**Who needs it**
- A rental firm that hires machines to tunnelling crews. They drill advance holes in rock in headings too small for large rigs.
- Crews change often, and the machines get hard use. Slides, pivots and drives must be adjustable, greasable or replaceable on site.

**What it is**
- A self-propelled tracked drilling rig for down-the-hole hammers, in the 5 t class.
- 300 a year.

**Drilling**
- 90 mm holes, 24 m deep. The string weighs up to 325 kg (eight pipes, hammer and bit), and the rig carries at least eight pipes.
- Level holes up to 3 m above the floor, straight ahead and at 45° to either side.
- 2100 N m of rotation torque, and at least 60 rpm.
- 15 kN of pull, to free a stuck string.
- One pipe length drilled without re-gripping.

**Travel and size**
- 2 km/h, and ramps of 15°.
- Mean ground pressure under 60 kPa.
- Works with 300 mm of muck under the front of either side.
- Width at most 2.55 m. Height at most 2.2 m, without the drilling gear.
- At most 6 t on the transporter, without spare pipes.

**Must fit**
- Drill pipes 76 × 3000 mm, API 2 3/8 Regular, with flats 57 mm apart.
- 3-inch hammers, run on 14 bar air from a separate compressor through a 38 mm hose.

**Site and safety**
- Water, grit and loose stones; no mains supply.
- Whoever aims the drilling gear stands where it cannot strike them.
- A burst hose must not drop a load.
- An emergency stop at every control station. Releasing it restarts nothing.

**Maker**
- A steel fabrication and machining shop. Its lathe cannot cut taper threads.

# The design

**What the holes ask for**

The 325 kg string weighs 3.2 kN, so the 15 kN of pull is there for a jammed hammer. A pipe is 3000 mm long and needs room for its thread, so the head travels 3200 mm. With head, pipe and hammer in line, the feed beam has webs 5190 mm long and measures about 5.67 m from tail bracket to foot. Aiming that length in a narrow heading governs the layout.

**A boom instead of a mast on the chassis**

A mast hinged on the front of the carrier is simpler. But the spindle runs 903 mm above the tilt pin, so a hinge 1 m up gives level holes at 1.9 m, and the brief wants 3 m. A boom 1900 mm between pins, raised to 63°, puts its tip pin at 2.69 m and the spindle at 3.6 m.

The boom swings 47° right and 46° left. At its tip a knuckle tilts the feed, and a trunnion swings it from 31° right to 93° left. A further cylinder slides the beam 900 mm, to set its foot on the rock.

**The foot takes the pull**

Pulling 15 kN at 3 m gives 45 kN m. The rig's 49 kN over about 1 m of track ahead of centre gives 49 kN m at best, and the boom's weight in front reduces that. So the foot is set against the rock first, and the pull then closes between string and foot, but for a couple of 15 × 0.298 = 4.5 kN m that the boom takes.

**Feed by chain**

A feed cylinder with 3.2 m of stroke would be about 6.7 m long when out. Counted over that whole length, a 45 mm rod buckles at π² × 210 000 × 201 000 / 6700² = 9.3 kN. A motor and chain have no such limit. The 1400 N m motor on a 14-tooth sprocket of 71 mm radius gives 19.6 kN; we rate it at 18 kN of pull and 300 mm/s. Both chain ends are pinned under the carriage, and two screws take up the slack.

Carriage and beam slide in eight identical steel clamps. Each has an acetal liner and a bronze gib that three screws set to the rail, so plate as rolled will do and wear is taken up on site.

**The rotary head**

Two 200 cm³ motors drive one wheel through 17:51 gears. At 400 N m each they give 2 × 400 × 3 = 2400 N m. They sit on opposite sides, so their tooth forces on the spindle cancel, and the centre stays free for the air swivel. At 2100 N m each mesh carries 1050 / 0.102 = 10.3 kN on 50 mm of case-hardened face.

Barrel and gear case are sand cast in ductile iron, the case with 2° of draft. The 42CrMo4 spindle runs in two opposed taper roller bearings. As we cannot cut the API taper, a bought saver sub carries it and screws into our adapter by a parallel M64 × 4 thread. The sub is also the wear piece. A fork holds one pipe by its flats, and a breakout key locks sub to pipe, so the reversed head opens the joint we choose.

**What each boom axis must hold**

Boom, feed and head, with a pipe and the hammer, weigh about 1.5 t by estimate.

- **Lift:** 1.5 t at about 2.3 m is 34 kN m, with the boom level and beam and head fully forward. The 110 mm cylinder at 210 bar gives 89 kN m there and 50 at the top.
- **Tilt:** 18 kN at 0.903 m is 16.3 kN m. At the upper end the lever is only 96 mm, so the cylinder carries 169 kN before any weight. The knuckle's floor therefore runs back onto both bosses of that pin. The holding valve opens at 7130 mm² × 27 MPa = 192 kN, so a full pull at that end needs the foot on the rock.
- **Feed swing:** about 10 kN m with the beam on edge and the head back, against about 20 at the ends of the range.
- **Boom swing:** the 80 mm cylinder gives at least 13 kN m. Fully left, its holding valve opens at 3436 mm² × 27 MPa × 0.187 m = 17.3 kN m. With the boom level there, and the beam on edge and square to it, thrust acts 2.95 m from the post's pin, so above 17.3 / 2.95 = 5.9 kN it would push the boom round. A port relief in the drill valve bank therefore holds the feed's push to 40 bar. Of the motor's 19.6 kN at 160 bar that leaves 4.9 kN, and 5.6 kN even without friction in the motor. That holds on level ground; on a slope the boom's weight can add to it, and the setting for that has to be worked out.

The trunnion's 90 mm journal sees 18 kN × 0.595 m / 71 600 mm³ = 150 MPa, so it is 42CrMo4. Its shank passes through the cradle's floor and top, and the two plates share the moment as a couple.

**Plate work and two cylinder sizes**

At 300 rigs a year, chassis, post, boom, knuckle, cradle and beam are mostly S355 plate, cut and welded, with post, boom and cradle closed to boxes; pin bores are finished in line after welding. The boom has 12 mm sides with 10 mm top and belly, cranked down so that the tilt cylinder lies low on its back.

Seven cylinders share two section sizes, 80/45 and 110/55. Each has a holding valve welded on, with a steel line to its far end, so no hose holds a load.

Track shoes are the exception: 78 a rig is 23 400 a year, which justifies forging dies.

**Tracks on rough muck**

Rigid track frames would leave the carrier rocking on a diagonal. Each frame instead turns on a 90 mm stub axle near its sprocket, and a cylinder sets its angle from 4° nose up to 16° down. With the idler 1500 mm ahead of the pivot, the two fronts can differ by about 500 mm.

Each drive gives 3500 N m on a 229 mm radius, which is 15.3 kN. At 6.3 t, which is the brief's 6 t plus 325 kg of pipes and tools, a 15° ramp plus a tenth of the weight for rolling needs 22 kN; the two tracks give 30.6. The recoil spring is fitted at 38 kN, over twice one chain's pull, so reversing does not push the idler back.

**Two control stations**

Putting every lever on the driver's platform saves hoses, but a level beam can sweep across that platform. So of the hydraulic motions only travel, track oscillation, feed and rotation are worked there. The five aiming levers sit on an arm that swings out from the rear left corner. The driver stands on the ground beside it, outside the sweep of a level beam at his height. A steeply tilted beam can still reach the console, as the check below shows.

**Power, hoses and stops**

Without mains, a 58 kW diesel drives three pump sections. Rotation takes 90 L/min at 160 bar (24 kW) and feed 32 L/min (8.5 kW). Travel takes 90 L/min at 210 bar (31.5 kW) and is not used while drilling.

Hoses follow both sides of the boom. Those for head and feed motor hang in a loop under the beam, with slack for tilt, swing and extension. The aiming hoses run under the deck.

Three latching stop buttons in series drop a self-holding relay, which shuts off the fuel and dumps the hammer's air. Only the key's start position, with the air lever at off, pulls it in again.

**Building and servicing it**

Weldments are bored, painted and bushed first. Tracks go onto their stubs, then engine, tanks and controls onto the deck. Post, boom and knuckle are pinned on with their cylinders, and the beam is clamped into the cradle. Hoses and housing come last.

Boom and cylinder pins have a grease nipple sunk in the head and a keeper with two bolts. The side doors lift off after three thumb screws each.

**Check against the brief**

- **Hole and string:** met. Eight pipes and the hammer make 24.98 m, and 0.85 m stays outside the rock: 24.1 m. The rack holds nine pipes, with one more in the head.
- **Level holes to 3 m:** met at the top, 3.6 m; the low end is open, as told below. Heading reaches 78° right and 139° left.
- **Torque and speed:** met by calculation, 2100 N m; 90 L/min gives 75 rpm before leakage, about 70 in use.
- **Pull:** met at 18 kN with the foot on rock. Off the rock, the rig can tip first at height, so a switch in the foot must cap the pull until the foot bears; how low has to be worked out.
- **One pipe per stroke:** met, 3200 mm.
- **Travel:** met. 45 L/min per 33 cm³ motor, 45:1 and 1.42 m a turn give 2.6 km/h before leakage, about 2.4 in use. Ramp pull met; stability and braking on the ramp to be tested.
- **Ground pressure:** met. At 6.3 t, 62 kN on 2 × 2.025 × 0.3 m is 51 kPa, under 60.
- **Muck:** met. The fronts can differ by about 500 mm, though the chassis then stands nose up.
- **Width:** met, 2.28 m over platform and rack, of 2.55.
- **Height:** met, 1.98 m at the exhaust, of 2.2.
- **Mass:** estimated at 5 to 6 t with oil and fuel, so it may come close to the limit; to be weighed.
- **Pipes, hammer, air:** met. The fork's slot is 58 mm for flats of 57, the sub has the API box, the elbow takes the 38 mm hose, and air seals and lubricator are for 25 bar.
- **Aiming position:** missed. With the boom fully raised and about 5° left, the feed swung fully right and the knuckle tilted about 36° nose up, the beam's tail comes down on the console's levers. That corner of the range needs a stop or a lockout. Nothing locks the levers while the arm is folded, either; a valve must lead the oil past them then, and whenever someone stands on the platform.
- **Burst hose:** met by layout for the cylinders; the feed motor's holding brake is to be tested.
- **Stops:** one at each station; circuit to be tested.
- **Water and grit:** rollers, cylinders and spindle have seals; to be tested in muck.
- **Loose stones:** missed. How the roof named below folds, and what it must withstand, has to be worked out.
- **No mains:** met, by the diesel.
- **Site repair:** met for slides, chains, pins and sub, and for the drives, which are bolted on.
- **Volume:** suits the processes chosen.

Trade-offs, of which the first and the last stay open:

- With boom and feed both straight ahead, the beam's rear lies over the housing, so level holes start at about 2.1 m. With the boom swung aside, the tilt's 8° ends them at 1.64 m at best; only at headings from 43° left on can they lie lower, with the beam on edge and square to the boom. The rental firm must say how low it drills; other low holes need more nose-up tilt.
- A level beam must be lifted before its rear swings over the housing or guard rail.
- The pipe rack and the platform lie close above the tracks, so each track turns only 4° upward.
- A full string, head and carriage weigh about 6 kN by estimate, more than the feed's push of 4.9 kN, so steep upward holes can't be drilled to the full 24 m. If the firm wants those, the boom needs a stronger swing cylinder, and the feed a higher relief.

**Why this rig can't go out on hire yet**

The changes below, and the foot switch, lever valve and console stop or lockout above, aren't in the model that follows. All of them hold up its release; roof, guard and hoist also eat into the 6 t.
- Post and boom may see 320 to 335 MPa at 18 kN without the foot, close to yield; strain gauges must settle that. The limits on pull and push must be low enough to leave the usual factor of 1.5.
- Pipes of 35 kg are loaded by hand, which for high holes takes a separate working platform; the turning string has no guard, and the driver has no roof against stones. The beam needs a pipe hoist, though fork and breakout key still take that working platform, and a guard that stops rotation when opened; the driver's platform needs a roof that folds below 2.2 m, for transport and whenever the beam is aimed.

design.py (build123d, millimetres) builds the pieces and their assembly, and ends with product, the parts list, where each made piece names the folder of its shop programs. Part 1 of 6:

FILE: design.py
"""Crawler down-the-hole drill rig, 5 t class. x forward, y to the left, z up."""

from functools import cache, wraps
from math import acos, asin, atan, atan2, cos, degrees, hypot, pi, radians, sin, sqrt, tan

from build123d import *


# Pose and ranges, in degrees and millimetres
SWING, SWING_RANGE = 17, (-47, 46)
LIFT, LIFT_RANGE = -11, (-24, 63)
TILT, TILT_RANGE = 8, (-136, 8)  # beam against boom; at any feed swing the feed passes clear over the boom and the tilt cylinder
SLEW, SLEW_RANGE = 52, (-31, 93)  # feed swing
EXTENSION_RANGE = (-150, 750)
FEED_RANGE = (-70, 3130)  # a pipe's length, with room for its pin and the last one's
ROCK_RANGE = (-16, 4)  # track oscillation, nose up; 20 in all, most of it downward because the rack lies close above the track

# Track
GAUGE = 1900
PITCH, SHOE_WIDTH, SHOE_T, GROUSER = 135, 300, 8, 30
LINK_FOOT, LINK_RAIL, LINK_BUSH = 40, 32, 36  # pin to shoe, pin to rail, bush diameter
SHOE_BOLTS = [(PITCH / 2 + x, y) for x in (-20, 20) for y in (-41, 41)]
SPROCKET_X, SPROCKET_TEETH, SPROCKET_T, SPROCKET_PHASE = -985, 21, 40, 3.2
SPROCKET_PCD, DRIVE_PCD, DRIVE_PILOT, DRIVE_HUB, DRIVE_BOLTS = 280, 236, 200, 245, 8
BOTTOM_LINKS, IDLER_LINKS, RISING_LINKS, FALLING_LINKS, SPROCKET_LINKS = 15, 4, 8, 6, 5
IDLER_R, ROLLER_R, TOP_ROLLER_R = 170, 80, 45
ROLLER_XS = [-385 + 313 * k for k in range(4)]
FRAME_HALF, FRAME_T, FRAME_REAR, FRAME_LOW, FRAME_TOP, FRAME_HIGH = 110, 12, -690, 125, 405, 470
AXLE_D, ROLLER_SEAT, BUSH_FLANGE = 40, 50, 10
ROLLER_SEAL_D, ROLLER_SEAL_Z, ROLLER_SEAL_W = 50, 2.5, 5  # in each bush's flange
DRIVE_MOUNT_T, DRIVE_MOUNT_FRONT = 20, -430
TRACK_FLOOR_Z, TRACK_FLOOR_T, NUT_WINDOW = 295, 12, (148, -55, 262, 55, 45)
PIVOT = (-540, 310)
PIVOT_D, PIVOT_SEAT, STUB_D, STUB_FILLET, HUB_D, HUB_BORE, HUB_RECESS = 90, 100, 125, 7, 150, 200, 35
RECOIL, TRACK_TAKE_UP, YOKE_X, YOKE_HALF = 25, 40, 725, 79
SLIDE_LENGTH, SLIDE_HEIGHT, SLIDE_T, SLIDE_PLAY, SLIDE_DOWEL = 90, 64, 15, 0.3, -32  # the idler's slide blocks
SPRING_X, SPRING_Z, SPRING_LENGTH, SPRING_SEAT_T = 300, 350, 385, 25
SPRING_D, SPRING_WIRE, SPRING_COILS, SPRING_PRELOAD = 150, 30, 8, 64  # 38 kN, over twice the chain's pull in reverse
COVER_BOLTS = [(PIVOT[0] + x, z) for x in (-62, 62) for z in (200, 400)]
GUARD_BOLTS = [(x, z) for x in (790, 1085) for z in (200, 372)]
FRAME_STRAP, CHAIN_GUARD = (610, 135, 740, 400), (-430, 76, -170, 146)
ROCK_Y, ROCK_BASE, ROCK_EYE = 730, (500, 975), (710, 212)  # oscillation cylinder

# Chassis
CHASSIS_HALF, CHASSIS_T, CHASSIS_LOW, TAIL_TOP, TAIL_X = 440, 40, 322, 482, -1950
DECK_Z, DECK_T, DECK_HALF, DECK_REAR = 640, 12, 770, -1675
GANTRY_X, GANTRY_T, CROSS_XS, BRACE_X = 410, 20, (-1085, -285), 150
POST_BRACE_X, POST_BRACE_Y = 115, 115
HOSE_WAY, HOSE_WAY_XS = (-125, 520, 125, 600, 30), (-900, -60)
GUSSET_IN, GUSSET_LENGTH = 150, 310  # behind the swing cylinder's lugs
OUTRIGGER_X = -1430
OUTRIGGER_BOLTS = [(x, z) for x in (-1372, -1310) for z in (355, 440)]
OUTRIGGER_PAD_BOLTS = [(OUTRIGGER_X + 35, y) for y in (560, 690)]

# The driver's platform over the left track
PLATFORM_X, PLATFORM_Y, PLATFORM_Z, PLATFORM_T, TOE_BOARD = (-100, 640), (795, 1175), 760, 5, 100
BRACKET_XS, BRACKET_T, BRACKET_LOW = (125, 400), 20, 715
GUARD_D, GUARD_WALL, GUARD_BEND, GUARD_TOP, GUARD_YS, KNEE_Z = 33.7, 2.6, 70, 1715, (840, 1130), 1240

ARM_BOX, ARM_WALL, ARM_POST, ARM_HINGE, ARM_LOW, ARM_Z = 100, 4, (-1520, 845), (-1385, 945), 372, 920
ARM_RANGE, ARM_TAIL, ARM_LENGTH, ARM_HUB_D, ARM_LUG_T, ARM_GUIDE = (0, 90), 55, 1020, 70, 12, (450, 890)
LATCH_R, LATCH_D, LATCH_LIFT, PEG_D, PEG_LENGTH = 110, 20, 160, 20, 70
TRAY_T, AIMING_BANK, TRAY_STOP = 10, (850, 100), (1050, 100)
LANE_XS, LANE_Y = (-1150, -400), 650  # its hoses hang under the deck

WELD_PLAY = 0.3  # on the diameter, where a tube is welded into a plate
VENT_D = 10  # vents and drains a closed box
WELD_LAND = 1  # a butt between rounds is bevelled at 45 degrees to this root face, and welded right through onto its spigot

# Pins: a keeper plate lies in a slot near the head
KEEPER_T, KEEPER_W, KEEPER_BOLTS, KEEPER_BITE, PIN_HEAD, PIN_PLAY = 8, 30, 44, 6, 17, 0.06
WELL_D, NIPPLE_SUNK, GREASE_D, OUTLET_D = 20, 14, 8.5, 6  # a grease nipple lies sunk in each pin's head
BUSH_GRIP, BUSH_CLOSING = 0.08, 0.04  # a bush is so much over its H7 seat, and its bore so much over size until it is pressed in
LUG_T, LUG_R, LUG_REACH, CLEVIS_GAP = 20, 55, 70, 52

POST_X, POST_LOW, POST_HIGH, POST_ARM, POST_ARM_Z, POST_BASE_Y = 700, 430, 857, 283, 486, 230
POST_PLAY = 3.5  # end play between the chassis lugs, whose faces stay as welded
POST_BACK, POST_NECK, POST_SHOULDER, POST_BLEND, POST_RIB_Z = -80, 70, 230, 120, 790
REAR_WEB_X, FRONT_WEB_X, POST_WEB_T, POST_WEB_TOP = -70, 85, 15, 940
BOOM_FOOT, LIFT_BASE = (150, 1000), (190, 557)
BOOM_LENGTH, BOOM_HALF, BOOM_T, BOOM_SIDE_T, LIFT_EAR, TILT_EAR = 1900, 85, 10, 12, (1180, -310), (585, 65)
BOOM_END_R, BOOM_BACK, BOOM_KEEL = 68, -10, -230  # the boom is cranked down, so that the tilt cylinder lies low on its back
BOOM_TOP_SEAMS, BOOM_BELLY_SEAMS, BOOM_BLEND = (50, 135), (-70, 255), 250  # top and belly end on the two tubes, at these angles round them
MAIN_PIN, MAIN_SEAT, MAIN_TUBE, BOSS_D = 60, 70, 100, 110
CHEEK_IN, CHEEK_T = 90.5, 25
TILT_ARM, TILT_ARM_ANGLE, KNUCKLE_HEIGHT = 340, 156.9, 315
KNUCKLE_FLOOR_TOP, KNUCKLE_FLOOR_T, ROD_WAY = 125, 20, (-320, -35, -200, 35, 30)  # the tilt cylinder's rod swings through a notch in the knuckle's floor
BOOM_GUIDES, REAR_GUIDE_Y = [(340, -50), (800, -110)], 290
SLEW_ARM, SLEW_ARM_ANGLE, SLEW_BASE, SLEW_DROP = 290, -51.5, 1120, 85
SLEW_GAP, SLEW_LUG_T, SLEW_LUG_R = 62, 25, 58

# Cylinders: bore, tube, rod, pin, eye diameter, eye width, neck
SMALL = dict(bore=80, tube=95, rod=45, pin=40, eye=80, width=50, flat=32, neck=70)
LARGE = dict(bore=110, tube=130, rod=55, pin=50, eye=96, width=60, flat=38, neck=130)
SHORT, LONG = dict(SMALL, stroke=410, closed=705), dict(SMALL, stroke=900, closed=1195)
MEDIUM, HEAVY, TILTING = dict(LARGE, stroke=512, closed=854), dict(LARGE, stroke=593, closed=966), dict(LARGE, stroke=647, closed=987)
CAP_T, CAP_SPIGOT, PISTON_T, PISTON_SOCKET, COLLAR_T, GLAND_T, GLAND_THREAD, GLAND_FLANGE = 15, 5, 45, 8, 60, 70, 30, 12
COLLAR_SOCKET, ROD_LEAD = 6, (1.5, 4)
LINE_D, LINE_WALL, LINE_HEIGHT, LINE_SOCKET, VALVE_HALF, PORT_HALF, VALVE_HEIGHT = 12, 2, 30, 8, 22, 13, 44  # the steel line from a holding valve to the cylinder's other end
EYE_BEVEL, EYE_SPIGOT_D, EYE_SPIGOT = (10, 15), 12, 3  # the weld of each eye fills this bevel, and a spigot centres the eye
BAR, DRILL_BAR, SLEW_BAR, PUSH_BAR = 210, 160, 160, 40  # relief pressures: travel and aiming; rotation, feed and extension; the feed swing's push; the feed's push, so that it can't turn the boom

# Cradle and beam: x along the beam from the feed swing axis
CRADLE_REAR, CRADLE_HALF, CRADLE_T, CRADLE_TOP, PAD_TOP = -680, 112, 12, 170, 155
CRADLE_CLAMPS, FLOOR_T, FLOOR_HALF, DISC_T, CRADLE_SKIN = (-475, 875), 30, 150, 15, 8
EXTENSION_BASE, EXTENSION_EYE, EXTENSION_Z, BEAM_LUG_R = -130, -2075, 75, 45
BEAM_LIFT, BEAM_HEIGHT, BEAM_REAR = 195, 210, -3260
BEAM_NOSE = 1930  # the foot stands 65 ahead of the bit when the head is back
RAIL_HALF, RAIL_T, RAIL_REAR, WEB_HALF, WEB_T = 100, 15, -2950, 70, 8
CLAMP_LENGTH, CLAMP_HEIGHT, CLAMP_IN, CLAMP_OUT, CLAMP_GROOVE, LINER_T, LINER_PLAY = 230, 85, 82, 152, 47.5, 5, 0.3
CLAMP_BOLTS, CLAMP_BOLT_Y, CLAMP_POCKETS = (-95, 95), 130, (-40, 40)
GIB_T, GIB_TAKE_UP, GIB_SCREWS = 8, 3.5, [(x, 92) for x in (-85, 0, 85)]
CHAIN_PITCH, CHAIN_ROLLER, CHAIN_PIN, CHAIN_PLATE, FEED_TEETH, CHAIN_SPAN = 31.75, 19.05, 9.53, 28, 14, 134  # ISO 20A
FEED_WHEEL = (-3065, 155)
ANCHOR_PINS = (17, 20)  # pitches ahead of the drive sprocket, where the chain's two ends are pinned to the carriage
TAKE_UP, TENSION_X, TENSION_Y, TENSION_T, TENSION_BITE, TENSION_SCREW = (-5, 35), -62.5, 102, 25, 5, 110  # two screws push the chain's idler forward
FEED_MOTOR_BOLTS, FEED_MOTOR_PILOT = [(x, y) for x in (-57, 57) for y in (-57, 57)], 125
CARRIAGE_Z, CARRIAGE_T, CARRIAGE_HALF, CARRIAGE_FRONT, CARRIAGE_REAR = 250, 15, 175, -2100, -2770
CARRIAGE_CLAMPS = (-2295, -2715)
STOP_T, BUFFER_D, BUFFER_LENGTH, BUFFER_AT = 20, 40, 20, (130, 208)  # a buffer on each stop lug
FORK_T, FORK_HALF, TABLE_T, TABLE_HOLE, TABLE_TOP = 25, 74, 20, 90, 480
JAW_TINE, JAW_TIP, JAW_SPINE, SPINE_D, SPINE_WALL, KEY_STOWED = 50, 30, -80, 60, 8, (1620, -125)  # the breakout key
BEAM_GUIDE = (-1010, -260, 105)

# Rotary head: z along the hole from the barrel's rear face
SPINDLE_Z, HEAD_X, HEAD_MOUNT, BARREL_LENGTH = 393, -2775, 175, 430
BARREL_D, BARREL_WAIST, BARREL_BORE = 250, 200, 118
MODULE, WHEEL_TEETH, PINION_TEETH, GEAR_FACE, GEAR_Z, BACKLASH = 4, 51, 17, 50, -85, 0.3
BEARING_BORE, BEARING_D, BEARING_T, BEARING_ZS, CUP_SEAT = 75, 130, 33, (8, 380), 129.95  # 32215 in P7 seats
CASE_DEPTH, CASE_FLOOR, CASE_COVER_T, CASE_PILOT, CASE_PCD, MOUNT_PCD, NOSE_D = 100, 18, 25, 150, 186, 222, 180
MOTOR_PILOT, MOTOR_BOLTS = 82.55, 106.4  # SAE A
AIR_BORE, TAIL_D, SWIVEL_PCD, ADAPTER_Z, ADAPTER_LENGTH = 32, 50, 104, 575, 230
ADAPTER_FLATS_Z, SUB_D, SUB_LENGTH, SUB_PIN, SUB_FLATS, SUB_FLATS_Z = 120, 86, 135, 60, 70, 25  # the saver sub, between the adapter and the pipe
CASE_DOWELS, DOWEL_D, DOWEL_LENGTH, TAIL_SEAT, SWIVEL_SPIGOT = [(0, -125), (0, 125)], 8, 24, 72, 5

# Drill string: API 2 3/8 Regular
PIPE_D, PIPE_LENGTH, PIPE_WALL, FLATS, FLATS_Z, FLATS_LENGTH = 76, 3000, 6, 57, 30, 50
API_D, API_LENGTH, API_TAPER, API_PITCH, API_BORE = 66.7, 76.2, 1 / 4, 5.08, 25.4  # the pin, from its shoulder
API_MOUTH_D, API_MOUTH, API_BOX_DEPTH = 68.3, 16, 92
RACK_XS, RACK_Y, RACK_Z, RACK_TOP = (-1620, 385), -1040, 738, 1062
RACK_T, RACK_JAW = 40, 15

# Housing
HOOD_REAR, HOOD_FRONT, HOOD_HALF, HOOD_T, HOOD_R = -1645, 75, 740, 2, 3
CREASE_Z, ROOF_Z, STRIP_Z, BROW_Z, BROW_X = 1635, 1695, 1545, 1553, -225
SEAMS, SEAM_GAP, HOOD_FLANGE = (-1500, -715), 3, 28
GRILLE_HOLE, GRILLE_PITCH, GRILLE_COLUMNS, GRILLE_ROWS, GRILLE_Z = 40, 56, 25, 8, 1348
VENT_AT, VENT_COLUMNS, VENT_ROWS = (-275, 1230), 8, 10  # the cooling air's way out through the front
SPARE_D, REAR_SPARES = 6, [(y, z) for y in (-275, -210) for z in (1604, 1622)] + [(-140, 1613)]  # holes for lamps
EAVE_SPARES = [(x, up) for x in (-307, -247) for up in (15, 50)]
INTAKE, EXHAUST, LIFTING_EYE = (-1360, -320), (-555, -330), (-748, -148)
SILENCER_D, SILENCER_LOW, SILENCER_TOP, TAILPIPE_D, INTAKE_D = 152, 1160, 1845, 48, 125

# Under the housing
ENGINE_X, CRANK_Z, MANIFOLD_Z, MANIFOLD_Y, MOUNT_HEIGHT = -380, 900, 1235, -200, 60
SILENCER_STAY_T, SILENCER_STAY_ZS, SILENCER_BOLTS, SILENCER_GAP = 4, (1390, 1600), [(-130, 1322), (-130, 1380)], 35  # the gap in the hood lets the engine roll by 2 degrees
ENGINE_FEET = [(x, y) for x in (-1020, -500) for y in (-250, 250)]
RADIATOR_X, RADIATOR_T, COOLER_T, CORE_HALF, CORE_HEIGHT, STAND_TOP, CLEANER_Z = -1325, 90, 100, 300, 760, 1440, 1556
STAY_X, STAY_Y, STAY_D, STAY_HOLE, RADIATOR_FILLER = 27, 260, 12, 20, (60, 420)
BULKHEAD_WINDOW = (-280, 680, 280, 1360, 30)
BELL_PILOT, BELL_PCD, BELL_BOLTS, PUMP_PILOT = 409.58, 428.6, 12, 101.6  # SAE 3 housing, SAE B pump
OIL_TANK, FUEL_TANK = dict(x=-690, y=555, length=1040, width=320, height=610), dict(x=-270, y=-520, length=520, width=380, height=420)
TANK_T, TANK_FOOT, TANK_LID, TANK_INSET, PORT_Z = 3, 8, 10, 6, 45
SUCTION, SUCTION_D = (425, 150), 63
BATTERY_POST, POST_HEIGHT = (130, 55), 20
BATTERY_AT, BATTERY = (-1020, -515), (330, 172, 220)
CONSOLE_X, CONSOLE_Y, CONSOLE_TOP = (138, 372), (170, 670), 1060
LUBRICATOR_AT, AIR_WAY, BOX_AT = (250, -380), (250, -672), (-725, -610)
FUSE_AT, EARTH_AT, DRAIN_WAY = (-760, -420), (-900, -260), (-1302, 570)

# Sizes that follow
PIN_LINE = GROUSER + SHOE_T + LINK_FOOT
SPROCKET_R = PITCH / 2 / sin(2 * pi / SPROCKET_TEETH)
SPROCKET_Z = PIN_LINE + SPROCKET_R * cos(radians(SPROCKET_PHASE))
ROLLER_Z = PIN_LINE + LINK_RAIL + ROLLER_R
FRAME_IN = FRAME_HALF - FRAME_T
DECK_UNDER = DECK_Z - DECK_T
CHEEK_OUT = CHEEK_IN + CHEEK_T
CLEVIS = (CLEVIS_GAP + LUG_T) / 2
SLEW_CLEVIS = (SLEW_GAP + SLEW_LUG_T) / 2
SPRING_ROOF = SPRING_Z + SPRING_D / 2 + 5
COOLER_X = RADIATOR_X - (RADIATOR_T + COOLER_T) / 2
STRING_X = HEAD_X + ADAPTER_Z + ADAPTER_LENGTH + SUB_LENGTH
TABLE_X = STRING_X + FEED_RANGE[1] + FLATS_Z + FORK_T - 5  # the head makes up a pipe that hangs in the fork with 5 to spare
FEED_R = CHAIN_PITCH / 2 / sin(pi / FEED_TEETH)
FEED_IDLER = (FEED_WHEEL[0] + CHAIN_SPAN * CHAIN_PITCH, FEED_WHEEL[1])
GEAR_CENTRES = MODULE * (WHEEL_TEETH + PINION_TEETH) / 2
CHAMFER = ROOF_Z - CREASE_Z

S355, S235, DC01, C45, CRMO, CASE_STEEL = "structural steel S355", "mild steel S235", "steel DC01", "steel C45", "alloy steel 42CrMo4", "case-hardening steel 16MnCr5"
BRONZE, DUCTILE, ACETAL = "phosphor bronze", "ductile iron", "acetal (POM)"
ORANGE, GREY, SLATE, PALE, BLACK = "#e4662b paint", "#76757a paint", "#4d4a50 paint", "#a4abab paint", "#232325 paint"
EARTH, RUST, OILED, ZINC = "#75584a paint", "#5f3a2c paint", "blackened steel", "zinc steel"


# ---------------------------------------------------------------- modelling helpers

PIECES = {}
THROUGH = 2000
ON_BASE = (Align.CENTER, Align.CENTER, Align.MIN)
SIDE, CROSS, FLIP = Rot(90, 0, 0), Plane.YZ.location, Rot(180, 0, 0)  # a plate upright along x, upright across, and upside down


def listed(make, entry):
    """Lists a piece under its function's name; it is built once."""
    name = make.__name__.removeprefix("make_").replace("_", " ").capitalize()

    @cache
    @wraps(make)
    def build():
        part = make()
        part.label, PIECES[name] = name, entry
        return part

    return build


def made(material, finish, **more):
    return lambda make: listed(make, {"folder": make.__name__.removeprefix("make_"), "material": material, "finish": finish, **more})


def bought(what, finish=ZINC, material="steel", **more):
    return lambda make: listed(make, dict(bought=what, finish=finish, material=material, **more))


def thread(d, pitch, start, end, male=False):
    return {"male": male, "d": d, "pitch": pitch, "from": list(start), "to": list(end)}


def tapped(d, points, z0, z1):
    """Coarse female threads along z."""
    return [thread(d, {4: 0.7, 6: 1, 8: 1.25, 10: 1.5, 12: 1.75, 16: 2, 20: 2.5}[d], (*p, z0), (*p, z1)) for p in points]


def polar(r, angle, centre=(0, 0)):
    return centre[0] + r * cos(radians(angle)), centre[1] + r * sin(radians(angle))


def circle_of(pcd, count, start=0):
    return [polar(pcd / 2, start + 360 * k / count) for k in range(count)]


def outline(*nodes):
    """A sketch, anticlockwise: (x, y) is a corner, (x, y, r) a round about that centre, hollow if r is negative."""
    nodes = [(Vector(n[0], n[1]), n[2] if len(n) > 2 else 0) for n in nodes]
    lines = []
    for (a, ra), (b, rb) in zip(nodes, nodes[1:] + nodes[:1]):
        out = (b - a).normalized().rotate(Axis.Z, -degrees(acos((ra - rb) / (b - a).length)))
        lines.append((a + out * ra, b + out * rb, rb))
    with BuildSketch() as sketch:
        with BuildLine():
            for (start, end, r), (following, _, _) in zip(lines, lines[1:] + lines[:1]):
                Line(start, end)
                if r:
                    TangentArc(end, following, tangent=end - start)
        make_face()
    return sketch.sketch


def panel(x0, y0, x1, y1, r=0):
    """A rectangle between two corners, rounded by r."""
    return outline((x0 + r, y0 + r, r), (x1 - r, y0 + r, r), (x1 - r, y1 - r, r), (x0 + r, y1 - r, r))


def mirrored(*nodes):
    """An outline that is symmetric about its y axis, from the nodes of its right half, bottom to top."""
    return outline(*nodes, *[(-n[0], *n[1:]) for n in reversed(nodes) if n[0]])


def plate(sketch, t):
    extrude(sketch, amount=t / 2, both=True)


def blend(part, corners, r):
    """Rounds the hollow corners of a plate's outline that lie at those points."""
    fillet([edge for edge in part.edges().filter_by(Axis.Z) if any(hypot(edge.center().X - x, edge.center().Y - y) < 1 for x, y in corners)], r)


def window(sketch):
    extrude(sketch, amount=THROUGH, both=True, mode=Mode.SUBTRACT)


def holes(d, points=((0, 0),)):
    with Locations(*points):
        Hole(d / 2, THROUGH)


def bores(d, depth, places):
    """Flat-ended holes that go down the z axis of each place."""
    with Locations(*places):
        Cylinder(d / 2, depth, align=(Align.CENTER, Align.CENTER, Align.MAX), mode=Mode.SUBTRACT)


def turned(*points, mode=Mode.ADD):
    """Revolves a half section, given as (diameter, z), or with a radius as for an outline."""
    revolve(Plane.XZ * outline(*[(d / 2, *rest) for d, *rest in points]), Axis.Z, mode=mode)


def groove(inner, outer, z0, z1):
    turned((inner, z0), (outer, z0), (outer, z1), (inner, z1), mode=Mode.SUBTRACT)


def block(x0, x1, y0, y1, z0, z1, mode=Mode.ADD):
    with Locations((x0, y0, z0)):
        Box(x1 - x0, y1 - y0, z1 - z0, align=Align.MIN, mode=mode)


def rods(d, length, places):
    with Locations(*places):
        Cylinder(d / 2, length, align=ON_BASE)


def ring(outer, inner, length, lead=0):
    """A ring that stands on z = 0, with lead-ins at both mouths."""
    with BuildPart() as p:
        if lead:
            turned((inner + 2 * lead, 0), (outer, 0), (outer, length), (inner + 2 * lead, length), (inner, length - lead), (inner, lead))
        else:
            turned((inner, 0), (outer, 0), (outer, length), (inner, length))
    return p.part


def box_section(w, h, wall, length):
    with BuildPart() as p:
        extrude(panel(-w / 2, -h / 2, w / 2, h / 2, 2 * wall), amount=length)
        window(panel(wall - w / 2, wall - h / 2, w / 2 - wall, h / 2 - wall, wall))
    return p.part


def folded(path, t, r):
    """Brake-bent sheet along y. Each row is (x, z, y0, y1): a corner of one skin, and the sheet's edges there. The metal lies left of the path."""
    spots = [Vector(x, 0, z) for x, z, _, _ in path]
    ways = [(b - a).normalized() for a, b in zip(spots, spots[1:])]
    lefts = [Vector(-w.Z, 0, w.X) for w in ways]
    turns = [0, *(atan2(b.dot(n), b.dot(a)) for a, b, n in zip(ways, ways[1:], lefts)), 0]
    radii = [r + t if turn > 0 else r for turn in turns]
    backs = [radius * tan(abs(turn) / 2) for radius, turn in zip(radii, turns)]
    across = lambda spot, row: [spot + Vector(0, y, 0) for y in row[2:]]
    for k, (way, left) in enumerate(zip(ways, lefts)):
        start, end = across(spots[k] + way * backs[k], path[k]), across(spots[k + 1] - way * backs[k + 1], path[k + 1])
        extrude(Face(Wire.make_polygon(start + end[::-1])), amount=t, dir=left)
        if abs(turn := turns[k + 1]) > 1e-6:
            sense = 1 if turn > 0 else -1
            edge = Face(Wire.make_polygon(end + [p + left * t for p in end[::-1]]))
            revolve(edge, Axis(end[0] + left * sense * radii[k + 1], (0, -sense, 0)), degrees(abs(turn)))


def even_fold(points, y0, y1, t, r):
    folded([(x, z, y0, y1) for x, z in points], t, r)


def keeper_holes(pin, centre, angle):
    """The two M10 holes of a pin's keeper, which lies toward angle."""
    middle = polar(pin / 2 - KEEPER_BITE + 0.5 + KEEPER_W / 2, angle, centre)
    return [polar(KEEPER_BOLTS / 2, angle + side * 90, middle) for side in (-1, 1)]


def pin_seat(pin, centre, angle):
    holes(pin, [centre])
    holes(10, keeper_holes(pin, centre, angle))


def chain_wheel(teeth, pitch_r, roller, tip_r, tip_round):
    """A sprocket's outline, with a seat on its x axis."""
    step = 360 / teeth
    return outline(*[node for k in range(teeth) for node in ((*polar(pitch_r, k * step), -roller / 2), (*polar(tip_r - tip_round, (k + 0.5) * step), tip_round))])


def involute(teeth):
    """A spur gear's outline, 20 degrees, with a tooth on its x axis."""
    pitch_r = MODULE * teeth / 2
    base, root, tip = pitch_r * cos(radians(20)), pitch_r - 1.25 * MODULE, pitch_r + MODULE
    roll = lambda r: degrees(tan(acos(base / r)) - acos(base / r))
    half = lambda r: degrees((pi * MODULE - BACKLASH) / 4 / pitch_r) + roll(pitch_r) - roll(r)
    low = max(base, root)
    radii = [low + (tip - low) * (k / 5) ** 1.5 for k in range(6)]
    with BuildSketch() as sketch:
        with BuildLine():
            for k in range(teeth):
                at, following = 360 * k / teeth, 360 * (k + 1) / teeth
                for side in (-1, 1):
                    Spline(*[polar(r, at + side * half(r)) for r in radii])
                    if low > root:
                        Line(polar(root, at + side * half(low)), polar(low, at + side * half(low)))
                RadiusArc(polar(tip, at - half(tip)), polar(tip, at + half(tip)), -tip)
                RadiusArc(polar(root, at + half(low)), polar(root, following - half(low)), -root)
        make_face()
        fillet([v for v in sketch.vertices() if hypot(v.X, v.Y) < root + 0.01], 1.7 if low > root else 1)
    return sketch.sketch


def lip(floor, face, length):
    """A seal in a groove of that floor diameter; its lip is drawn free, a seventh of the section into the face that it runs on."""
    tip = face + (face - floor) / 6
    with BuildPart() as p:
        section = [(floor, 0), (tip, 0.35 * length), (tip, 0.65 * length), (floor, length)]
        turned(*section[::1 if face > floor else -1])
    return p.part


def seal(what):
    return bought(what, "black rubber", "rubber NBR")


def standard(part, name, code):
    part.label, PIECES[name] = name, {"bought": code}
    return part


@cache
def make_bolt(d, length):
    flats, head = {6: (10, 4), 8: (13, 5.3), 10: (16, 6.4), 12: (18, 7.5), 16: (24, 10), 20: (30, 12.5)}[d]
    with BuildPart() as p:
        with BuildSketch():
            RegularPolygon(flats / 2, 6, major_radius=False)
        extrude(amount=head)
        rods(d, length, [Pos(0, 0, -length)])
    return standard(p.part, f"Bolt M{d}x{length}", f"ISO4017 M{d}x{length}")


@cache
def make_cap_screw(d, length):
    head, key = {4: (7, 3), 6: (10, 5), 8: (13, 6), 10: (16, 8), 12: (18, 10), 20: (30, 17)}[d]
    with BuildPart() as p:
        turned((0, -length), (d, -length), (d, 0), (head, 0), (head, d), (0, d))
        with BuildSketch(Plane.XY.offset(d)):
            RegularPolygon(key / 2, 6, major_radius=False)
        extrude(amount=-0.55 * d, mode=Mode.SUBTRACT)
    return standard(p.part, f"Cap screw M{d}x{length}", f"ISO4762 M{d}x{length}")


def nut(d, flats, height):
    with BuildPart() as p:
        with BuildSketch():
            RegularPolygon(flats / 2, 6, major_radius=False)
        extrude(amount=height)
        holes(d)
    return p.part


@cache
def make_nut(d):
    return standard(nut(d, *{8: (13, 6.8), 10: (16, 8.4), 12: (18, 10.8), 16: (24, 14.8)}[d]), f"Nut M{d}", f"ISO4032 M{d}")


def set_screw(d, length, key, dog_d, dog):
    with BuildPart() as p:
        turned((0, -length), (dog_d, -length), (dog_d, dog - length), (d, dog - length), (d, 0), (0, 0))
        with BuildSketch():
            RegularPolygon(key / 2, 6, major_radius=False)
        extrude(amount=-1.25 * key, mode=Mode.SUBTRACT)
    return p.part


# ---------------------------------------------------------------- pins, bushes and lugs


def grease_way(end, reach):
    """A nipple's well and thread in the face at the place end, and the passage that comes out at the side, reach further in."""
    with BuildPart(mode=Mode.PRIVATE) as way:
        turned((0, -reach - 6), (GREASE_D, -reach - 6), (GREASE_D, -26), (10, -26), (10, -15), (WELL_D, -12), (WELL_D, 0), (0, 0))
        rods(OUTLET_D, 60, [Pos(0, 0, -reach) * Rot(-90, 0, 0)])
    add(end * way.part, mode=Mode.SUBTRACT)


@bought("grease nipple DIN 71412 A M10", threads=[thread(10, 1.5, (0, 0, 0), (0, 0, -8), True)])
def make_grease_nipple():
    with BuildPart() as p:
        with BuildSketch():
            RegularPolygon(5.5, 6, major_radius=False)
        extrude(amount=4)
        turned((0, -8), (10, -8), (10, 0), (6, 0), (6, 5), (4.5, 7), (6.5, 10), (4.5, 12), (0, 12))
        holes(2.5)
    return p.part


def pin(d, span):
    """A pin for a fork of that outer width. z = 0 is the fork's face, and the keeper's slot looks along x."""
    with BuildPart() as p:
        turned((0, -span - 3), (d - 5, -span - 3), (d - PIN_PLAY, -span), (d - PIN_PLAY, PIN_HEAD - 1.5), (d - 3, PIN_HEAD), (0, PIN_HEAD))
        block(d / 2 - KEEPER_BITE, d, -d, d, -0.2, KEEPER_T + 0.3, Mode.SUBTRACT)
        grease_way(Pos(0, 0, PIN_HEAD), PIN_HEAD + min(span / 2, 110))
    return p.part


def flanged_bush(bore, seat, length, flange_d, flange_t, lead=1):
    """z = 0 is the flange's seat."""
    bore, tight = bore + BUSH_CLOSING, seat + BUSH_GRIP
    with BuildPart() as p:
        turned((bore + 1, -length), (seat - 1, -length), (tight, 2 - length), (tight, 0), (flange_d, 0), (flange_d, flange_t), (bore + 2 * lead, flange_t), (bore, flange_t - lead), (bore, 0.5 - length))
    return p.part


@made(CRMO, OILED)
def make_clevis_pin():
    return pin(SMALL["pin"], CLEVIS_GAP + 2 * LUG_T)


@made(CRMO, OILED)
def make_cradle_pin():
    return pin(SMALL["pin"], 2 * (CRADLE_HALF + DISC_T))


@made(CRMO, OILED)
def make_cylinder_pin():
    return pin(LARGE["pin"], 2 * CHEEK_OUT)


@made(CRMO, OILED)
def make_swing_pin():
    return pin(LARGE["pin"], SLEW_GAP + 2 * SLEW_LUG_T)


@made(CRMO, OILED)
def make_boom_pin():
    return pin(MAIN_PIN, 2 * CHEEK_OUT)


@made(CRMO, OILED)
def make_king_pin():
    return pin(MAIN_PIN, POST_HIGH - POST_LOW + 10 + POST_PLAY + 2 * CHEEK_T)


@made(S355, ZINC)
def make_keeper():
    with BuildPart() as p:
        plate(panel(-KEEPER_W / 2, -38, KEEPER_W / 2, 38, 4), KEEPER_T)
        holes(11, [(0, -KEEPER_BOLTS / 2), (0, KEEPER_BOLTS / 2)])
    return p.part


@made(BRONZE, BRONZE)
def make_roller_bush():
    with BuildPart() as p:
        add(flanged_bush(AXLE_D, ROLLER_SEAT, 45, 68, BUSH_FLANGE, 0.5))
        groove(AXLE_D, ROLLER_SEAL_D, ROLLER_SEAL_Z, ROLLER_SEAL_Z + ROLLER_SEAL_W)
    return p.part


@seal("grease and dirt seal 40 x 50 x 5")
def make_roller_seal():
    return lip(ROLLER_SEAL_D, AXLE_D, ROLLER_SEAL_W)


@made(BRONZE, BRONZE)
def make_boom_bush():
    return flanged_bush(MAIN_PIN, MAIN_SEAT, 60, 90, 5)


@made(BRONZE, BRONZE)
def make_pivot_bush():
    return flanged_bush(PIVOT_D, PIVOT_SEAT, 60, 124, 5, STUB_FILLET)


def cylinder_lug():
    """The pin is at the origin, the welded foot toward x."""
    with BuildPart() as p:
        plate(outline((LUG_REACH, -LUG_R), (LUG_REACH, LUG_R), (0, 0, LUG_R)), LUG_T)
        pin_seat(SMALL["pin"], (0, 0), 0)
    return p.part


@made(S355, GREY)
def make_cylinder_lug():
    return cylinder_lug()


@made(S355, ORANGE)
def make_cylinder_boss():
    """Reaches from a cheek's outer face, z = 0, in to the cylinder's eye."""
    length, d = CHEEK_OUT - LARGE["width"] / 2 - 0.5, LARGE["pin"]
    with BuildPart() as p:
        turned((d + 2, -length), (BOSS_D - 4, -length), (BOSS_D, 2 - length), (BOSS_D, -2), (BOSS_D - 4, 0), (d + 2, 0), (d, -1), (d, 1 - length))
        bores(10, 20, [Pos(*h) for h in keeper_holes(d, (0, 0), 0)])
    return p.part


def pivot_hub():
    """Carries two bushes; the retainer lies in the recess."""
    top = HUB_BORE + HUB_RECESS
    with BuildPart() as p:
        turned((PIVOT_SEAT + 2, 0), (HUB_D - 3, 0), (HUB_D, 1.5), (HUB_D, top - 1.5), (HUB_D - 3, top), (128, top), (128, HUB_BORE), (PIVOT_SEAT + 2, HUB_BORE), (PIVOT_SEAT, HUB_BORE - 1), (PIVOT_SEAT, 1))
    return p.part


@made(S355, EARTH)
def make_pivot_hub():
    return pivot_hub()


RETAINER_BOLTS, STUB_LENGTH = circle_of(54, 4), HUB_BORE + 10.5


@made(S355, ZINC)
def make_retainer():
    with BuildPart() as p:
        Cylinder(61, 12, align=ON_BASE)
        holes(13.5, RETAINER_BOLTS)
        holes(WELL_D)
    return p.part


def stub(*root):
    """A journal for the pivot hub from z = 0, with the given half section below it."""
    end, d = STUB_LENGTH, PIVOT_D - 0.08
    with BuildPart() as p:
        turned(*root, (d + 2 * STUB_FILLET, STUB_FILLET, -STUB_FILLET), (d, end - 2), (d - 3, end), (0, end))
        bores(12, 24, [Pos(*h, end) for h in RETAINER_BOLTS])
    return p.part


# ---------------------------------------------------------------- tracks


def track_pins():
    """The chain's pins as (x, z): forward along the floor, round the idler, over the top roller and down the sprocket."""
    on_sprocket = [polar(SPROCKET_R, -90 - SPROCKET_PHASE - k * 720 / SPROCKET_TEETH, (SPROCKET_X, SPROCKET_Z)) for k in range(SPROCKET_LINKS, -1, -1)]
    pins, wrap = on_sprocket[-1:], 2 * degrees(atan(PITCH / 2 / (IDLER_R + LINK_RAIL)))
    for heading in [0] * BOTTOM_LINKS + [wrap * (k + 1) for k in range(IDLER_LINKS)]:
        pins.append(polar(PITCH, heading, pins[-1]))
    dx, dz = on_sprocket[0][0] + PITCH - pins[-1][0], on_sprocket[0][1] - pins[-1][1]
    rise, fall, span = RISING_LINKS * PITCH, FALLING_LINKS * PITCH, hypot(dx, dz)
    for heading in [degrees(atan2(dz, dx) - acos((rise**2 + span**2 - fall**2) / (2 * rise * span)))] * RISING_LINKS + [180]:
        pins.append(polar(PITCH, heading, pins[-1]))
    heading = degrees(atan2(on_sprocket[0][1] - pins[-1][1], on_sprocket[0][0] - pins[-1][0]))
    for _ in range(FALLING_LINKS):
        pins.append(polar(PITCH, heading, pins[-1]))
    return pins + on_sprocket[1:]


TRACK_PINS = track_pins()
LINKS = [Pos(a[0], 0, a[1]) * Rot(0, -degrees(atan2(b[1] - a[1], b[0] - a[0])), 0) for a, b in zip(TRACK_PINS, TRACK_PINS[1:])]
IDLER = (TRACK_PINS[BOTTOM_LINKS][0] - PITCH / 2, PIN_LINE + LINK_RAIL + IDLER_R)
CREST = TRACK_PINS[BOTTOM_LINKS + IDLER_LINKS + RISING_LINKS]
TOP_ROLLER = (CREST[0] - PITCH / 2, CREST[1] - LINK_RAIL - TOP_ROLLER_R)
ROLLERS = [(x, ROLLER_Z) for x in ROLLER_XS]
SHOE_THREADS = [thread(12, 1.75, (link * Pos(x, y, -LINK_FOOT)).position, (link * Pos(x, y, -22)).position) for link in LINKS for x, y in SHOE_BOLTS]


@bought(f"track chain, pitch {PITCH}, {len(LINKS)} links, with shoe nuts", EARTH, grams=125000, threads=SHOE_THREADS)
def make_track_chain():
    with BuildPart() as link:
        for side in (-1, 1):
            with Locations(Pos(0, side * 32, 0) * SIDE, Pos(PITCH, side * 49, 0) * SIDE):
                Cylinder(LINK_RAIL - 0.1, 16)
            with Locations((PITCH / 2, side * 40.5, (LINK_RAIL - LINK_FOOT) / 2)):
                Box(PITCH - 2 * LINK_RAIL - 2, 33, LINK_RAIL + LINK_FOOT)
            with Locations((20, side * 32, 0), (PITCH - 20, side * 49, 0)):
                Box(40, 14, 2 * LINK_RAIL)
        block(39, PITCH - 39, -60, 60, -22, 12, Mode.SUBTRACT)
        bores(12, 20, [Pos(x, y, -LINK_FOOT) * FLIP for x, y in SHOE_BOLTS])
        rods(LINK_BUSH, 60, [Pos(0, 30, 0) * SIDE])
        rods(22, 118, [Pos(0, 59, 0) * SIDE])
    with BuildPart() as p:
        with Locations(*LINKS):
            add(link.part)
    return p.part


@made(CRMO, EARTH)
def make_track_shoe():
    """Lies on z = 0 with its grouser up."""
    with BuildPart() as p:
        extrude(panel(1, -SHOE_WIDTH / 2, PITCH - 1, SHOE_WIDTH / 2, 6), amount=SHOE_T, taper=6)
        extrude(Pos(0, 0, SHOE_T) * panel(PITCH - 24, 4 - SHOE_WIDTH / 2, PITCH - 6, SHOE_WIDTH / 2 - 4, 6), amount=GROUSER, taper=7)
        fillet(p.faces().filter_by(Plane.XY).sort_by(Axis.Z)[1].inner_wires()[0].edges(), 2.5)
        holes(13.5, SHOE_BOLTS)
    return p.part


def track_side(*rear):
    (x, z), reach, half = IDLER, SLIDE_LENGTH / 2, SLIDE_HEIGHT / 2 + SLIDE_PLAY
    with BuildPart() as p:
        front = [(1080, FRAME_LOW), (1135, 185), (1135, FRAME_TOP - 30), (1105, FRAME_TOP), (800, FRAME_TOP), (760, SPRING_ROOF + 15), (130, SPRING_ROOF + 15), (120, FRAME_HIGH), (0, FRAME_HIGH)]
        plate(outline(*front, (*TOP_ROLLER, 45), (-270, FRAME_TOP), (-390, FRAME_TOP), (-450, FRAME_HIGH), (FRAME_REAR, FRAME_HIGH), *rear, (FRAME_REAR, FRAME_LOW)), FRAME_T)
        holes(AXLE_D, [*ROLLERS, TOP_ROLLER])
        holes(HUB_D + WELD_PLAY, [PIVOT])
        window(panel(x - reach - RECOIL, z - half, x + reach + TRACK_TAKE_UP, z + half, 5))
        holes(10, GUARD_BOLTS)
    return p.part


@made(S355, EARTH)
def make_outer_track_side():
    with BuildPart() as p:
        add(track_side())
        holes(10, COVER_BOLTS)
    return p.part


def drive_seat():
    holes(DRIVE_PILOT + 0.6, [(SPROCKET_X, SPROCKET_Z)])
    holes(17.5, [(SPROCKET_X + x, SPROCKET_Z + z) for x, z in circle_of(DRIVE_PCD, DRIVE_BOLTS)])


@made(S355, EARTH)
def make_inner_track_side():
    with BuildPart() as p:
        add(track_side((SPROCKET_X, SPROCKET_Z, 155)))
        drive_seat()
        holes(70, [(SPRING_X - 75, SPRING_Z)])  # to the tensioner's grease valve
    return p.part


@made(S355, EARTH)
def make_drive_mount():
    """Doubles the inner side from round the drive to round the pivot hub, and is welded to it all round."""
    low, high, front = FRAME_LOW + 8, FRAME_HIGH - 8, DRIVE_MOUNT_FRONT
    with BuildPart() as p:
        plate(outline((front - 60, low), (front, 250), (front, 370), (front - 90, high), (FRAME_REAR, high), (SPROCKET_X, SPROCKET_Z, 147), (FRAME_REAR, low)), DRIVE_MOUNT_T)
        holes(HUB_D + WELD_PLAY, [PIVOT])
        drive_seat()
    return p.part


@made(S355, EARTH)
def make_track_roof():
    """Rises over the recoil spring."""
    with BuildPart() as p:
        even_fold([(FRAME_REAR + 16, FRAME_TOP - 15), (95, FRAME_TOP - 15), (200, SPRING_ROOF), (YOKE_X + 30, SPRING_ROOF)], -FRAME_IN, FRAME_IN, 10, 25)
    return p.part


@made(S355, EARTH)
def make_track_floor():
    """Closes the frame to a box from the pivot hub to the spring's seat, against the oscillation cylinder's twist; the spring's nut goes in by the window."""
    rear = PIVOT[0] + (HUB_D + WELD_PLAY) / 2 * cos(asin((PIVOT[1] - TRACK_FLOOR_Z - TRACK_FLOOR_T / 2) / (HUB_D / 2)))
    with BuildPart() as p:
        plate(panel(rear, -FRAME_IN, SPRING_X - SPRING_SEAT_T, FRAME_IN), TRACK_FLOOR_T)
        window(panel(*NUT_WINDOW))
    return p.part


@made(S355, EARTH)
def make_track_end():
    with BuildPart() as p:
        plate(panel(-FRAME_IN, FRAME_LOW + 5, FRAME_IN, FRAME_HIGH - 5), FRAME_T)
    return p.part


@made(S355, EARTH)
def make_spring_seat():
    with BuildPart() as p:
        plate(panel(-FRAME_IN, SPRING_Z - SPRING_D / 2, FRAME_IN, SPRING_ROOF), SPRING_SEAT_T)
        holes(50.6, [(0, SPRING_Z)])
    return p.part


@made(S355, EARTH)
def make_track_tie():
    """Holds the sides together under the yoke."""
    with BuildPart() as p:
        plate(panel(-FRAME_IN, FRAME_LOW + 5, FRAME_IN, 225), FRAME_T)
    return p.part


@made(S355, EARTH)
def make_frame_strap():
    with BuildPart() as p:
        plate(panel(*FRAME_STRAP, 6), 6)
    return p.part


@made(S355, EARTH)
def make_chain_guard():
    """Keeps stones from between the rear rollers."""
    rear, low, front, high = CHAIN_GUARD
    with BuildPart() as p:
        plate(outline((rear + 30, low + 10, 10), (front - 45, low + 10, 10), (front, high), (rear, high)), 10)
    return p.part


@made(S235, EARTH)
def make_track_step():
    return box_section(140, 90, 6, 30)


@made(S355, EARTH)
def make_rocker_foot():
    """Spreads the arm's moment over the frame's side."""
    with BuildPart() as p:
        plate(panel(595, FRAME_LOW + 2, 740, FRAME_TOP - 5, 8), LUG_T)
    return p.part


@made(S355, EARTH)
def make_rocker_arm():
    """Stands in from the track frame and carries the oscillation cylinder's lugs."""
    with BuildPart() as p:
        plate(outline((LUG_T, -80), (170, -62), (170, 62), (LUG_T, 62)), 40)
    return p.part


def roller(tread, flange, hub):
    half = FRAME_IN - 0.5 - BUSH_FLANGE
    right = [(ROLLER_SEAT, half - 1), (ROLLER_SEAT + 2, half), (hub, half), (hub + 8, 72), (flange - 4, 72), (flange, 70), (flange, 65), (tread, 61)]
    with BuildPart() as p:
        turned(*[(d, -z) for d, z in right], *reversed(right))
    return p.part


@made(C45, EARTH)
def make_track_roller():
    return roller(2 * ROLLER_R, 2 * ROLLER_R + 18, 80)


@made(C45, EARTH)
def make_top_roller():
    return roller(2 * TOP_ROLLER_R, 2 * TOP_ROLLER_R + 18, 72)


def axle(half):
    d = AXLE_D - PIN_PLAY
    with BuildPart() as p:
        turned((0, -half), (d - 3, -half), (d, 1.5 - half), (d, half - 1.5), (d - 3, half), (0, half))
    return p.part


@made(C45, OILED)
def make_roller_shaft():
    """The outer cap's bolt plugs the passage by which the sealed roller is filled with grease, for its life."""
    half = FRAME_HALF + 15
    with BuildPart() as p:
        add(axle(half))
        bores(16, 28, [Pos(0, 0, half), Pos(0, 0, -half) * FLIP])
        turned((0, half - 32.2), (14, half - 28), (0, half - 28), mode=Mode.SUBTRACT)
        bores(GREASE_D, half - 22, [Pos(0, 0, half)])
        bores(OUTLET_D, AXLE_D, [Pos(0, 0, 30) * SIDE])
    return p.part


IDLER_END = FRAME_HALF - 0.5


@made(C45, OILED)
def make_idler_shaft():
    with BuildPart() as p:
        add(axle(IDLER_END))
        grease_way(Pos(0, 0, IDLER_END), IDLER_END - 15)
    return p.part


@made(C45, OILED)
def make_idler_slide():
    """Carries an end of the idler's shaft in the frame's slot, between the yoke and the guard; a dowel keeps the yoke in line with it."""
    with BuildPart() as p:
        plate(panel(-SLIDE_LENGTH / 2, -SLIDE_HEIGHT / 2, SLIDE_LENGTH / 2, SLIDE_HEIGHT / 2, 6), SLIDE_T)
        holes(AXLE_D)
        holes(DOWEL_D, [(SLIDE_DOWEL, 0)])
    return p.part


@made(S235, EARTH)
def make_shaft_cap():
    with BuildPart() as p:
        turned((AXLE_D + 2, 0), (70, 0), (70, 18), (56, 25), (17.5, 25), (17.5, 15), (AXLE_D + 0.4, 15), (AXLE_D + 0.4, 0.8))
    return p.part


IDLER_HUB, IDLER_HUB_HALF, IDLER_WEB_T, IDLER_TREAD = 85, YOKE_HALF - 0.5 - BUSH_FLANGE, 25, 45
IDLER_FLANGE = LINK_RAIL - LINK_BUSH / 2 - 3  # passes the chain's bushes by 3


@made(S355, EARTH)
def make_idler_hub():
    return ring(IDLER_HUB, ROLLER_SEAT, 2 * IDLER_HUB_HALF, 1)


@made(S355, EARTH)
def make_idler_web():
    with BuildPart() as p:
        Cylinder(IDLER_R + IDLER_FLANGE, IDLER_WEB_T)
        holes(IDLER_HUB + WELD_PLAY)
        holes(60, circle_of(200, 5))
    return p.part


@made(S355, EARTH)
def make_idler_tread():
    return ring(2 * IDLER_R, 2 * IDLER_R - 40, IDLER_TREAD)


@made(S355, EARTH)
def make_yoke_arm():
    with BuildPart() as p:
        plate(outline((YOKE_X + 20, 245), (*IDLER, 48), (YOKE_X + 20, SPRING_ROOF - 15)), 15)
        holes(AXLE_D, [IDLER])
        holes(DOWEL_D + 0.03, [(IDLER[0] + SLIDE_DOWEL, IDLER[1])])
    return p.part

@made(S355, EARTH)
def make_yoke_plate():
    with BuildPart() as p:
        plate(panel(-YOKE_HALF - 16, 238, YOKE_HALF + 16, SPRING_ROOF - 8, 4), 20)
        holes(24, [(0, SPRING_Z)])
    return p.part


ROD_END = (SPRING_X - SPRING_SEAT_T - YOKE_X, SPRING_X - SPRING_SEAT_T - 53 - YOKE_X)


@bought("grease track tensioner, stroke 40, with M24 spigot and M48 spring rod", EARTH, grams=12000, threads=[thread(24, 3, (0, 0, 0), (0, 0, 20), True), thread(48, 5, *[(0, 0, z) for z in ROD_END], True)])
def make_tensioner():
    """Grease lengthens it between the spring and the yoke; the nut on its rod keeps the spring's preload off the track."""
    seat, (neck, tip), guide = SPRING_X + SPRING_LENGTH - YOKE_X, ROD_END, SPRING_D - 2 * SPRING_WIRE - 4
    with BuildPart() as p:
        turned((0, tip), (48, tip), (48, neck + 2), (50, neck + 4), (50, seat - 150), (guide - 6, seat - 150), (guide, seat - 140), (guide, seat), (SPRING_D, seat), (SPRING_D, -20), (110, 0), (24, 0), (24, 20), (0, 20))
    return p.part


@bought("self-locking nut DIN 985 M48", ZINC, threads=[thread(48, 5, (0, 0, 0), (0, 0, 48))])
def make_spring_nut():
    return nut(48, 75, 48)


@made("spring steel", BLACK)
def make_recoil_spring():
    return ring(SPRING_D, SPRING_D - 2 * SPRING_WIRE, SPRING_LENGTH)


@made(S355, EARTH)
def make_idler_guard():
    """Like the frame's nose, it stays 12 inside the shoes when the idler has recoiled to its stop."""
    with BuildPart() as p:
        plate(outline((760, 180, 15), (1125, 185, 15), (1080, 385, 50), (795, 390, 50)), 8)
        holes(11, GUARD_BOLTS)
    return p.part


@made(S355, EARTH)
def make_inner_idler_guard():
    """The slot lets a grease gun to the idler's shaft."""
    with BuildPart() as p:
        add(make_idler_guard())
        window(outline(*[(IDLER[0] + x, IDLER[1], WELL_D / 2 + 1) for x in (-RECOIL, TRACK_TAKE_UP)]))
    return p.part


@made(S355, EARTH)
def make_pivot_cover():
    with BuildPart() as p:
        plate(panel(PIVOT[0] - 88, 175, PIVOT[0] + 88, 425, 15), 8)
        holes(11, COVER_BOLTS)
        holes(WELL_D, [PIVOT])  # for the grease gun
    return p.part


FINAL_DRIVE, DRIVE_RATIO = "track drive: axial piston motor 33 cm3 with spring brake, counterbalance valve and planetary gearbox 45:1, 3.5 kN m", 45


@bought(FINAL_DRIVE, EARTH, grams=38000, threads=tapped(16, circle_of(DRIVE_PCD, DRIVE_BOLTS), -FRAME_IN, 22 - FRAME_IN))
def make_drive_case():
    """z is outward from the chain's middle."""
    with BuildPart() as p:
        turned((0, -255), (170, -255), (180, -245), (180, -115), (DRIVE_PILOT, -112), (DRIVE_PILOT, -FRAME_IN), (270, -FRAME_IN), (270, 22 - FRAME_IN), (150, 22 - FRAME_IN), (150, 20), (32, 20), (32, -125), (124, -125), (124, -232), (0, -232))
        block(-60, 60, -45, 45, -295, -255)
        rods(30, 10, [Pos(*h, 20) for h in circle_of(115, 3)])
        rods(72, 70, [Pos(*h, 28) for h in circle_of(115, 3)])
        holes(16, circle_of(DRIVE_PCD, DRIVE_BOLTS))
    return p.part


@bought(FINAL_DRIVE, "steel", grams=8000)
def make_drive_rotor():
    with BuildPart() as p:
        turned((0, -231.8), (116, -231.8), (116, -140), (60, -135), (60, -125.2), (31.9, -125.2), (31.9, 28), (41, 28), (41, 102), (0, 102))
        bores(18, 60, [Pos(*h, -140) for h in circle_of(88, 9)])  # piston bores
    return p.part


@bought(FINAL_DRIVE, EARTH, grams=30000, threads=tapped(16, circle_of(SPROCKET_PCD, DRIVE_BOLTS), -SPROCKET_T / 2, -SPROCKET_T / 2 - 22))
def make_drive_hub():
    seat, back = -SPROCKET_T / 2, 22.2 - FRAME_IN
    with BuildPart() as p:
        turned((150.1, back), (200, back), (200, -68), (DRIVE_HUB, -68), (DRIVE_HUB, seat - 22), (312, seat - 22), (312, seat), (DRIVE_HUB, seat), (DRIVE_HUB, 130), (DRIVE_HUB - 10, 135), (0, 135), (0, 103), (190, 103), (190, 20), (150.1, 20))
        holes(16, circle_of(SPROCKET_PCD, DRIVE_BOLTS))
        bores(14, 4, [Pos(*h, 135) for h in circle_of(215, 10)])  # sunk cover screws
    return p.part


@made(C45, EARTH)
def make_sprocket():
    with BuildPart() as p:
        plate(chain_wheel(SPROCKET_TEETH, SPROCKET_R, LINK_BUSH + 0.4, SPROCKET_R + 14, 8), SPROCKET_T)
        holes(DRIVE_HUB + 1)
        holes(17.5, circle_of(SPROCKET_PCD, DRIVE_BOLTS))
    return p.part


# ---------------------------------------------------------------- cylinders: z from the base pin, which lies along y


def cap_face(c):
    return c["neck"] + CAP_T + CAP_SPIGOT


def barrel_end(c):
    return cap_face(c) + PISTON_T + c["stroke"] + GLAND_T


def port_heights(c):
    return cap_face(c) + 12, barrel_end(c) - GLAND_T - 13


def rod_length(c):
    return c["closed"] - c["flat"] - cap_face(c) - PISTON_T + PISTON_SOCKET


def eye(c):
    """The pin lies along z; the flat, toward x, is welded to the rod or the cap."""
    with BuildPart() as p:
        with Locations((0, 0, -c["width"] / 2)):
            add(ring(c["eye"], c["pin"] + 8, c["width"], 1))
        window(panel(c["flat"], -c["eye"], c["eye"], c["eye"]))
        bores(EYE_SPIGOT_D, EYE_SPIGOT + 0.5, [Pos(c["flat"], 0, 0) * Rot(0, 90, 0)])
    return p.part


def eye_end(c, z, way):
    """The half section of the end that stands on an eye's flat at z, from the axis outward; the eye lies toward way."""
    spigot, (bevel, length) = EYE_SPIGOT_D - 0.2, EYE_BEVEL
    return [(0, z + way * EYE_SPIGOT), (spigot, z + way * EYE_SPIGOT), (spigot, z), (c["rod"] - 2 * bevel, z), (c["rod"], z - way * length)]


def eye_bush(c):
    half, bore, seat = c["width"] / 2, c["pin"] + BUSH_CLOSING, c["pin"] + 8 + BUSH_GRIP
    with BuildPart() as p:
        turned((bore + 1, -half), (seat - 1, -half), (seat, 2 - half), (seat, half), (bore + 1, half), (bore, half - 0.5), (bore, 0.5 - half))
    return p.part


def cap(c):
    """Its rim is bevelled for a weld through the tube's whole wall."""
    disc, spigot, root = c["neck"] + CAP_T, c["bore"] - 0.5, c["bore"] + 2 * WELD_LAND
    rim = [(c["tube"] - 4, c["neck"]), (c["tube"], c["neck"] + 2), (c["tube"], disc - (c["tube"] - root) / 2), (root, disc)]
    with BuildPart() as p:
        turned(*eye_end(c, c["flat"], -1), (c["rod"], c["neck"]), *rim, (spigot, disc), (spigot, cap_face(c) - 1), (spigot - 2, cap_face(c)), (0, cap_face(c)))
    return p.part


def barrel(c):
    """Honed tube; z = 0 is at the cap."""
    start = c["neck"] + CAP_T
    with BuildPart() as p:
        add(ring(c["tube"], c["bore"], barrel_end(c) - COLLAR_T - start))
        bores(8, 12, [Pos(c["tube"] / 2, 0, z - start) * Rot(0, 90, 0) for z in port_heights(c)])
    return p.part


def collar(c):
    """z = 0 is the barrel's mouth; the socket centres it on the tube."""
    outer, d, bore, socket, lip_z = c["tube"] + 13, c["bore"] + 5, c["bore"], c["tube"] + WELD_PLAY, -COLLAR_T - COLLAR_SOCKET
    with BuildPart() as p:
        turned((bore, -COLLAR_T), (socket, -COLLAR_T), (socket, lip_z), (outer, lip_z), (outer, -2), (outer - 4, 0), (d, 0), (d, -GLAND_THREAD - 6), (bore + 2, -GLAND_THREAD - 6), (bore, -GLAND_THREAD - 9))
    return p.part


ROD_SEAL_Z, WIPER_Z, STATIC_SEAL_Z, PISTON_SEAL_Z = -22, 2, -54, 18


def gland(c):
    """Its tip is relieved where it passes the collar's seam, and its mouth is open for the wiper's lip, after ISO 6195."""
    outer, d, spigot, bore, mouth = c["tube"] + 9, c["bore"] + 5, c["bore"] - 0.1, c["rod"] + 0.1, c["rod"] + 5.5
    tip = [(bore + 2, -GLAND_T), (spigot - 4, -GLAND_T), (spigot - 1, 3 - GLAND_T), (spigot - 1, 1 - COLLAR_T), (spigot, 2.5 - COLLAR_T)]
    with BuildPart() as p:
        turned(*tip, (spigot, -GLAND_THREAD), (d, -GLAND_THREAD), (d, 0), (outer, 0), (outer, GLAND_FLANGE - 2), (outer - 4, GLAND_FLANGE), (mouth, GLAND_FLANGE), (mouth, WIPER_Z), (bore, WIPER_Z), (bore, 1 - GLAND_T))
        groove(d - 3, d + 1, -5, 0)  # thread relief
        groove(c["bore"] - 6, c["bore"], STATIC_SEAL_Z, STATIC_SEAL_Z + 5)
        groove(c["rod"], c["rod"] + 10, ROD_SEAL_Z, ROD_SEAL_Z + 8)
        groove(c["rod"], c["rod"] + 8, WIPER_Z, WIPER_Z + 6)
        bores(8, 7, [Pos(*h, GLAND_FLANGE) for h in circle_of(c["bore"] - 2, 2)])  # for a pin spanner
    return p.part


def wiper(c):
    """Its lip stands out of the groove, and is drawn free."""
    rod = c["rod"]
    with BuildPart() as p:
        turned((rod + 1, 0), (rod + 8, 0), (rod + 8, 6), (rod + 5, 6), (rod + 1, 10), (rod - 1.2, 9.5), (rod + 1, 5))
    return p.part
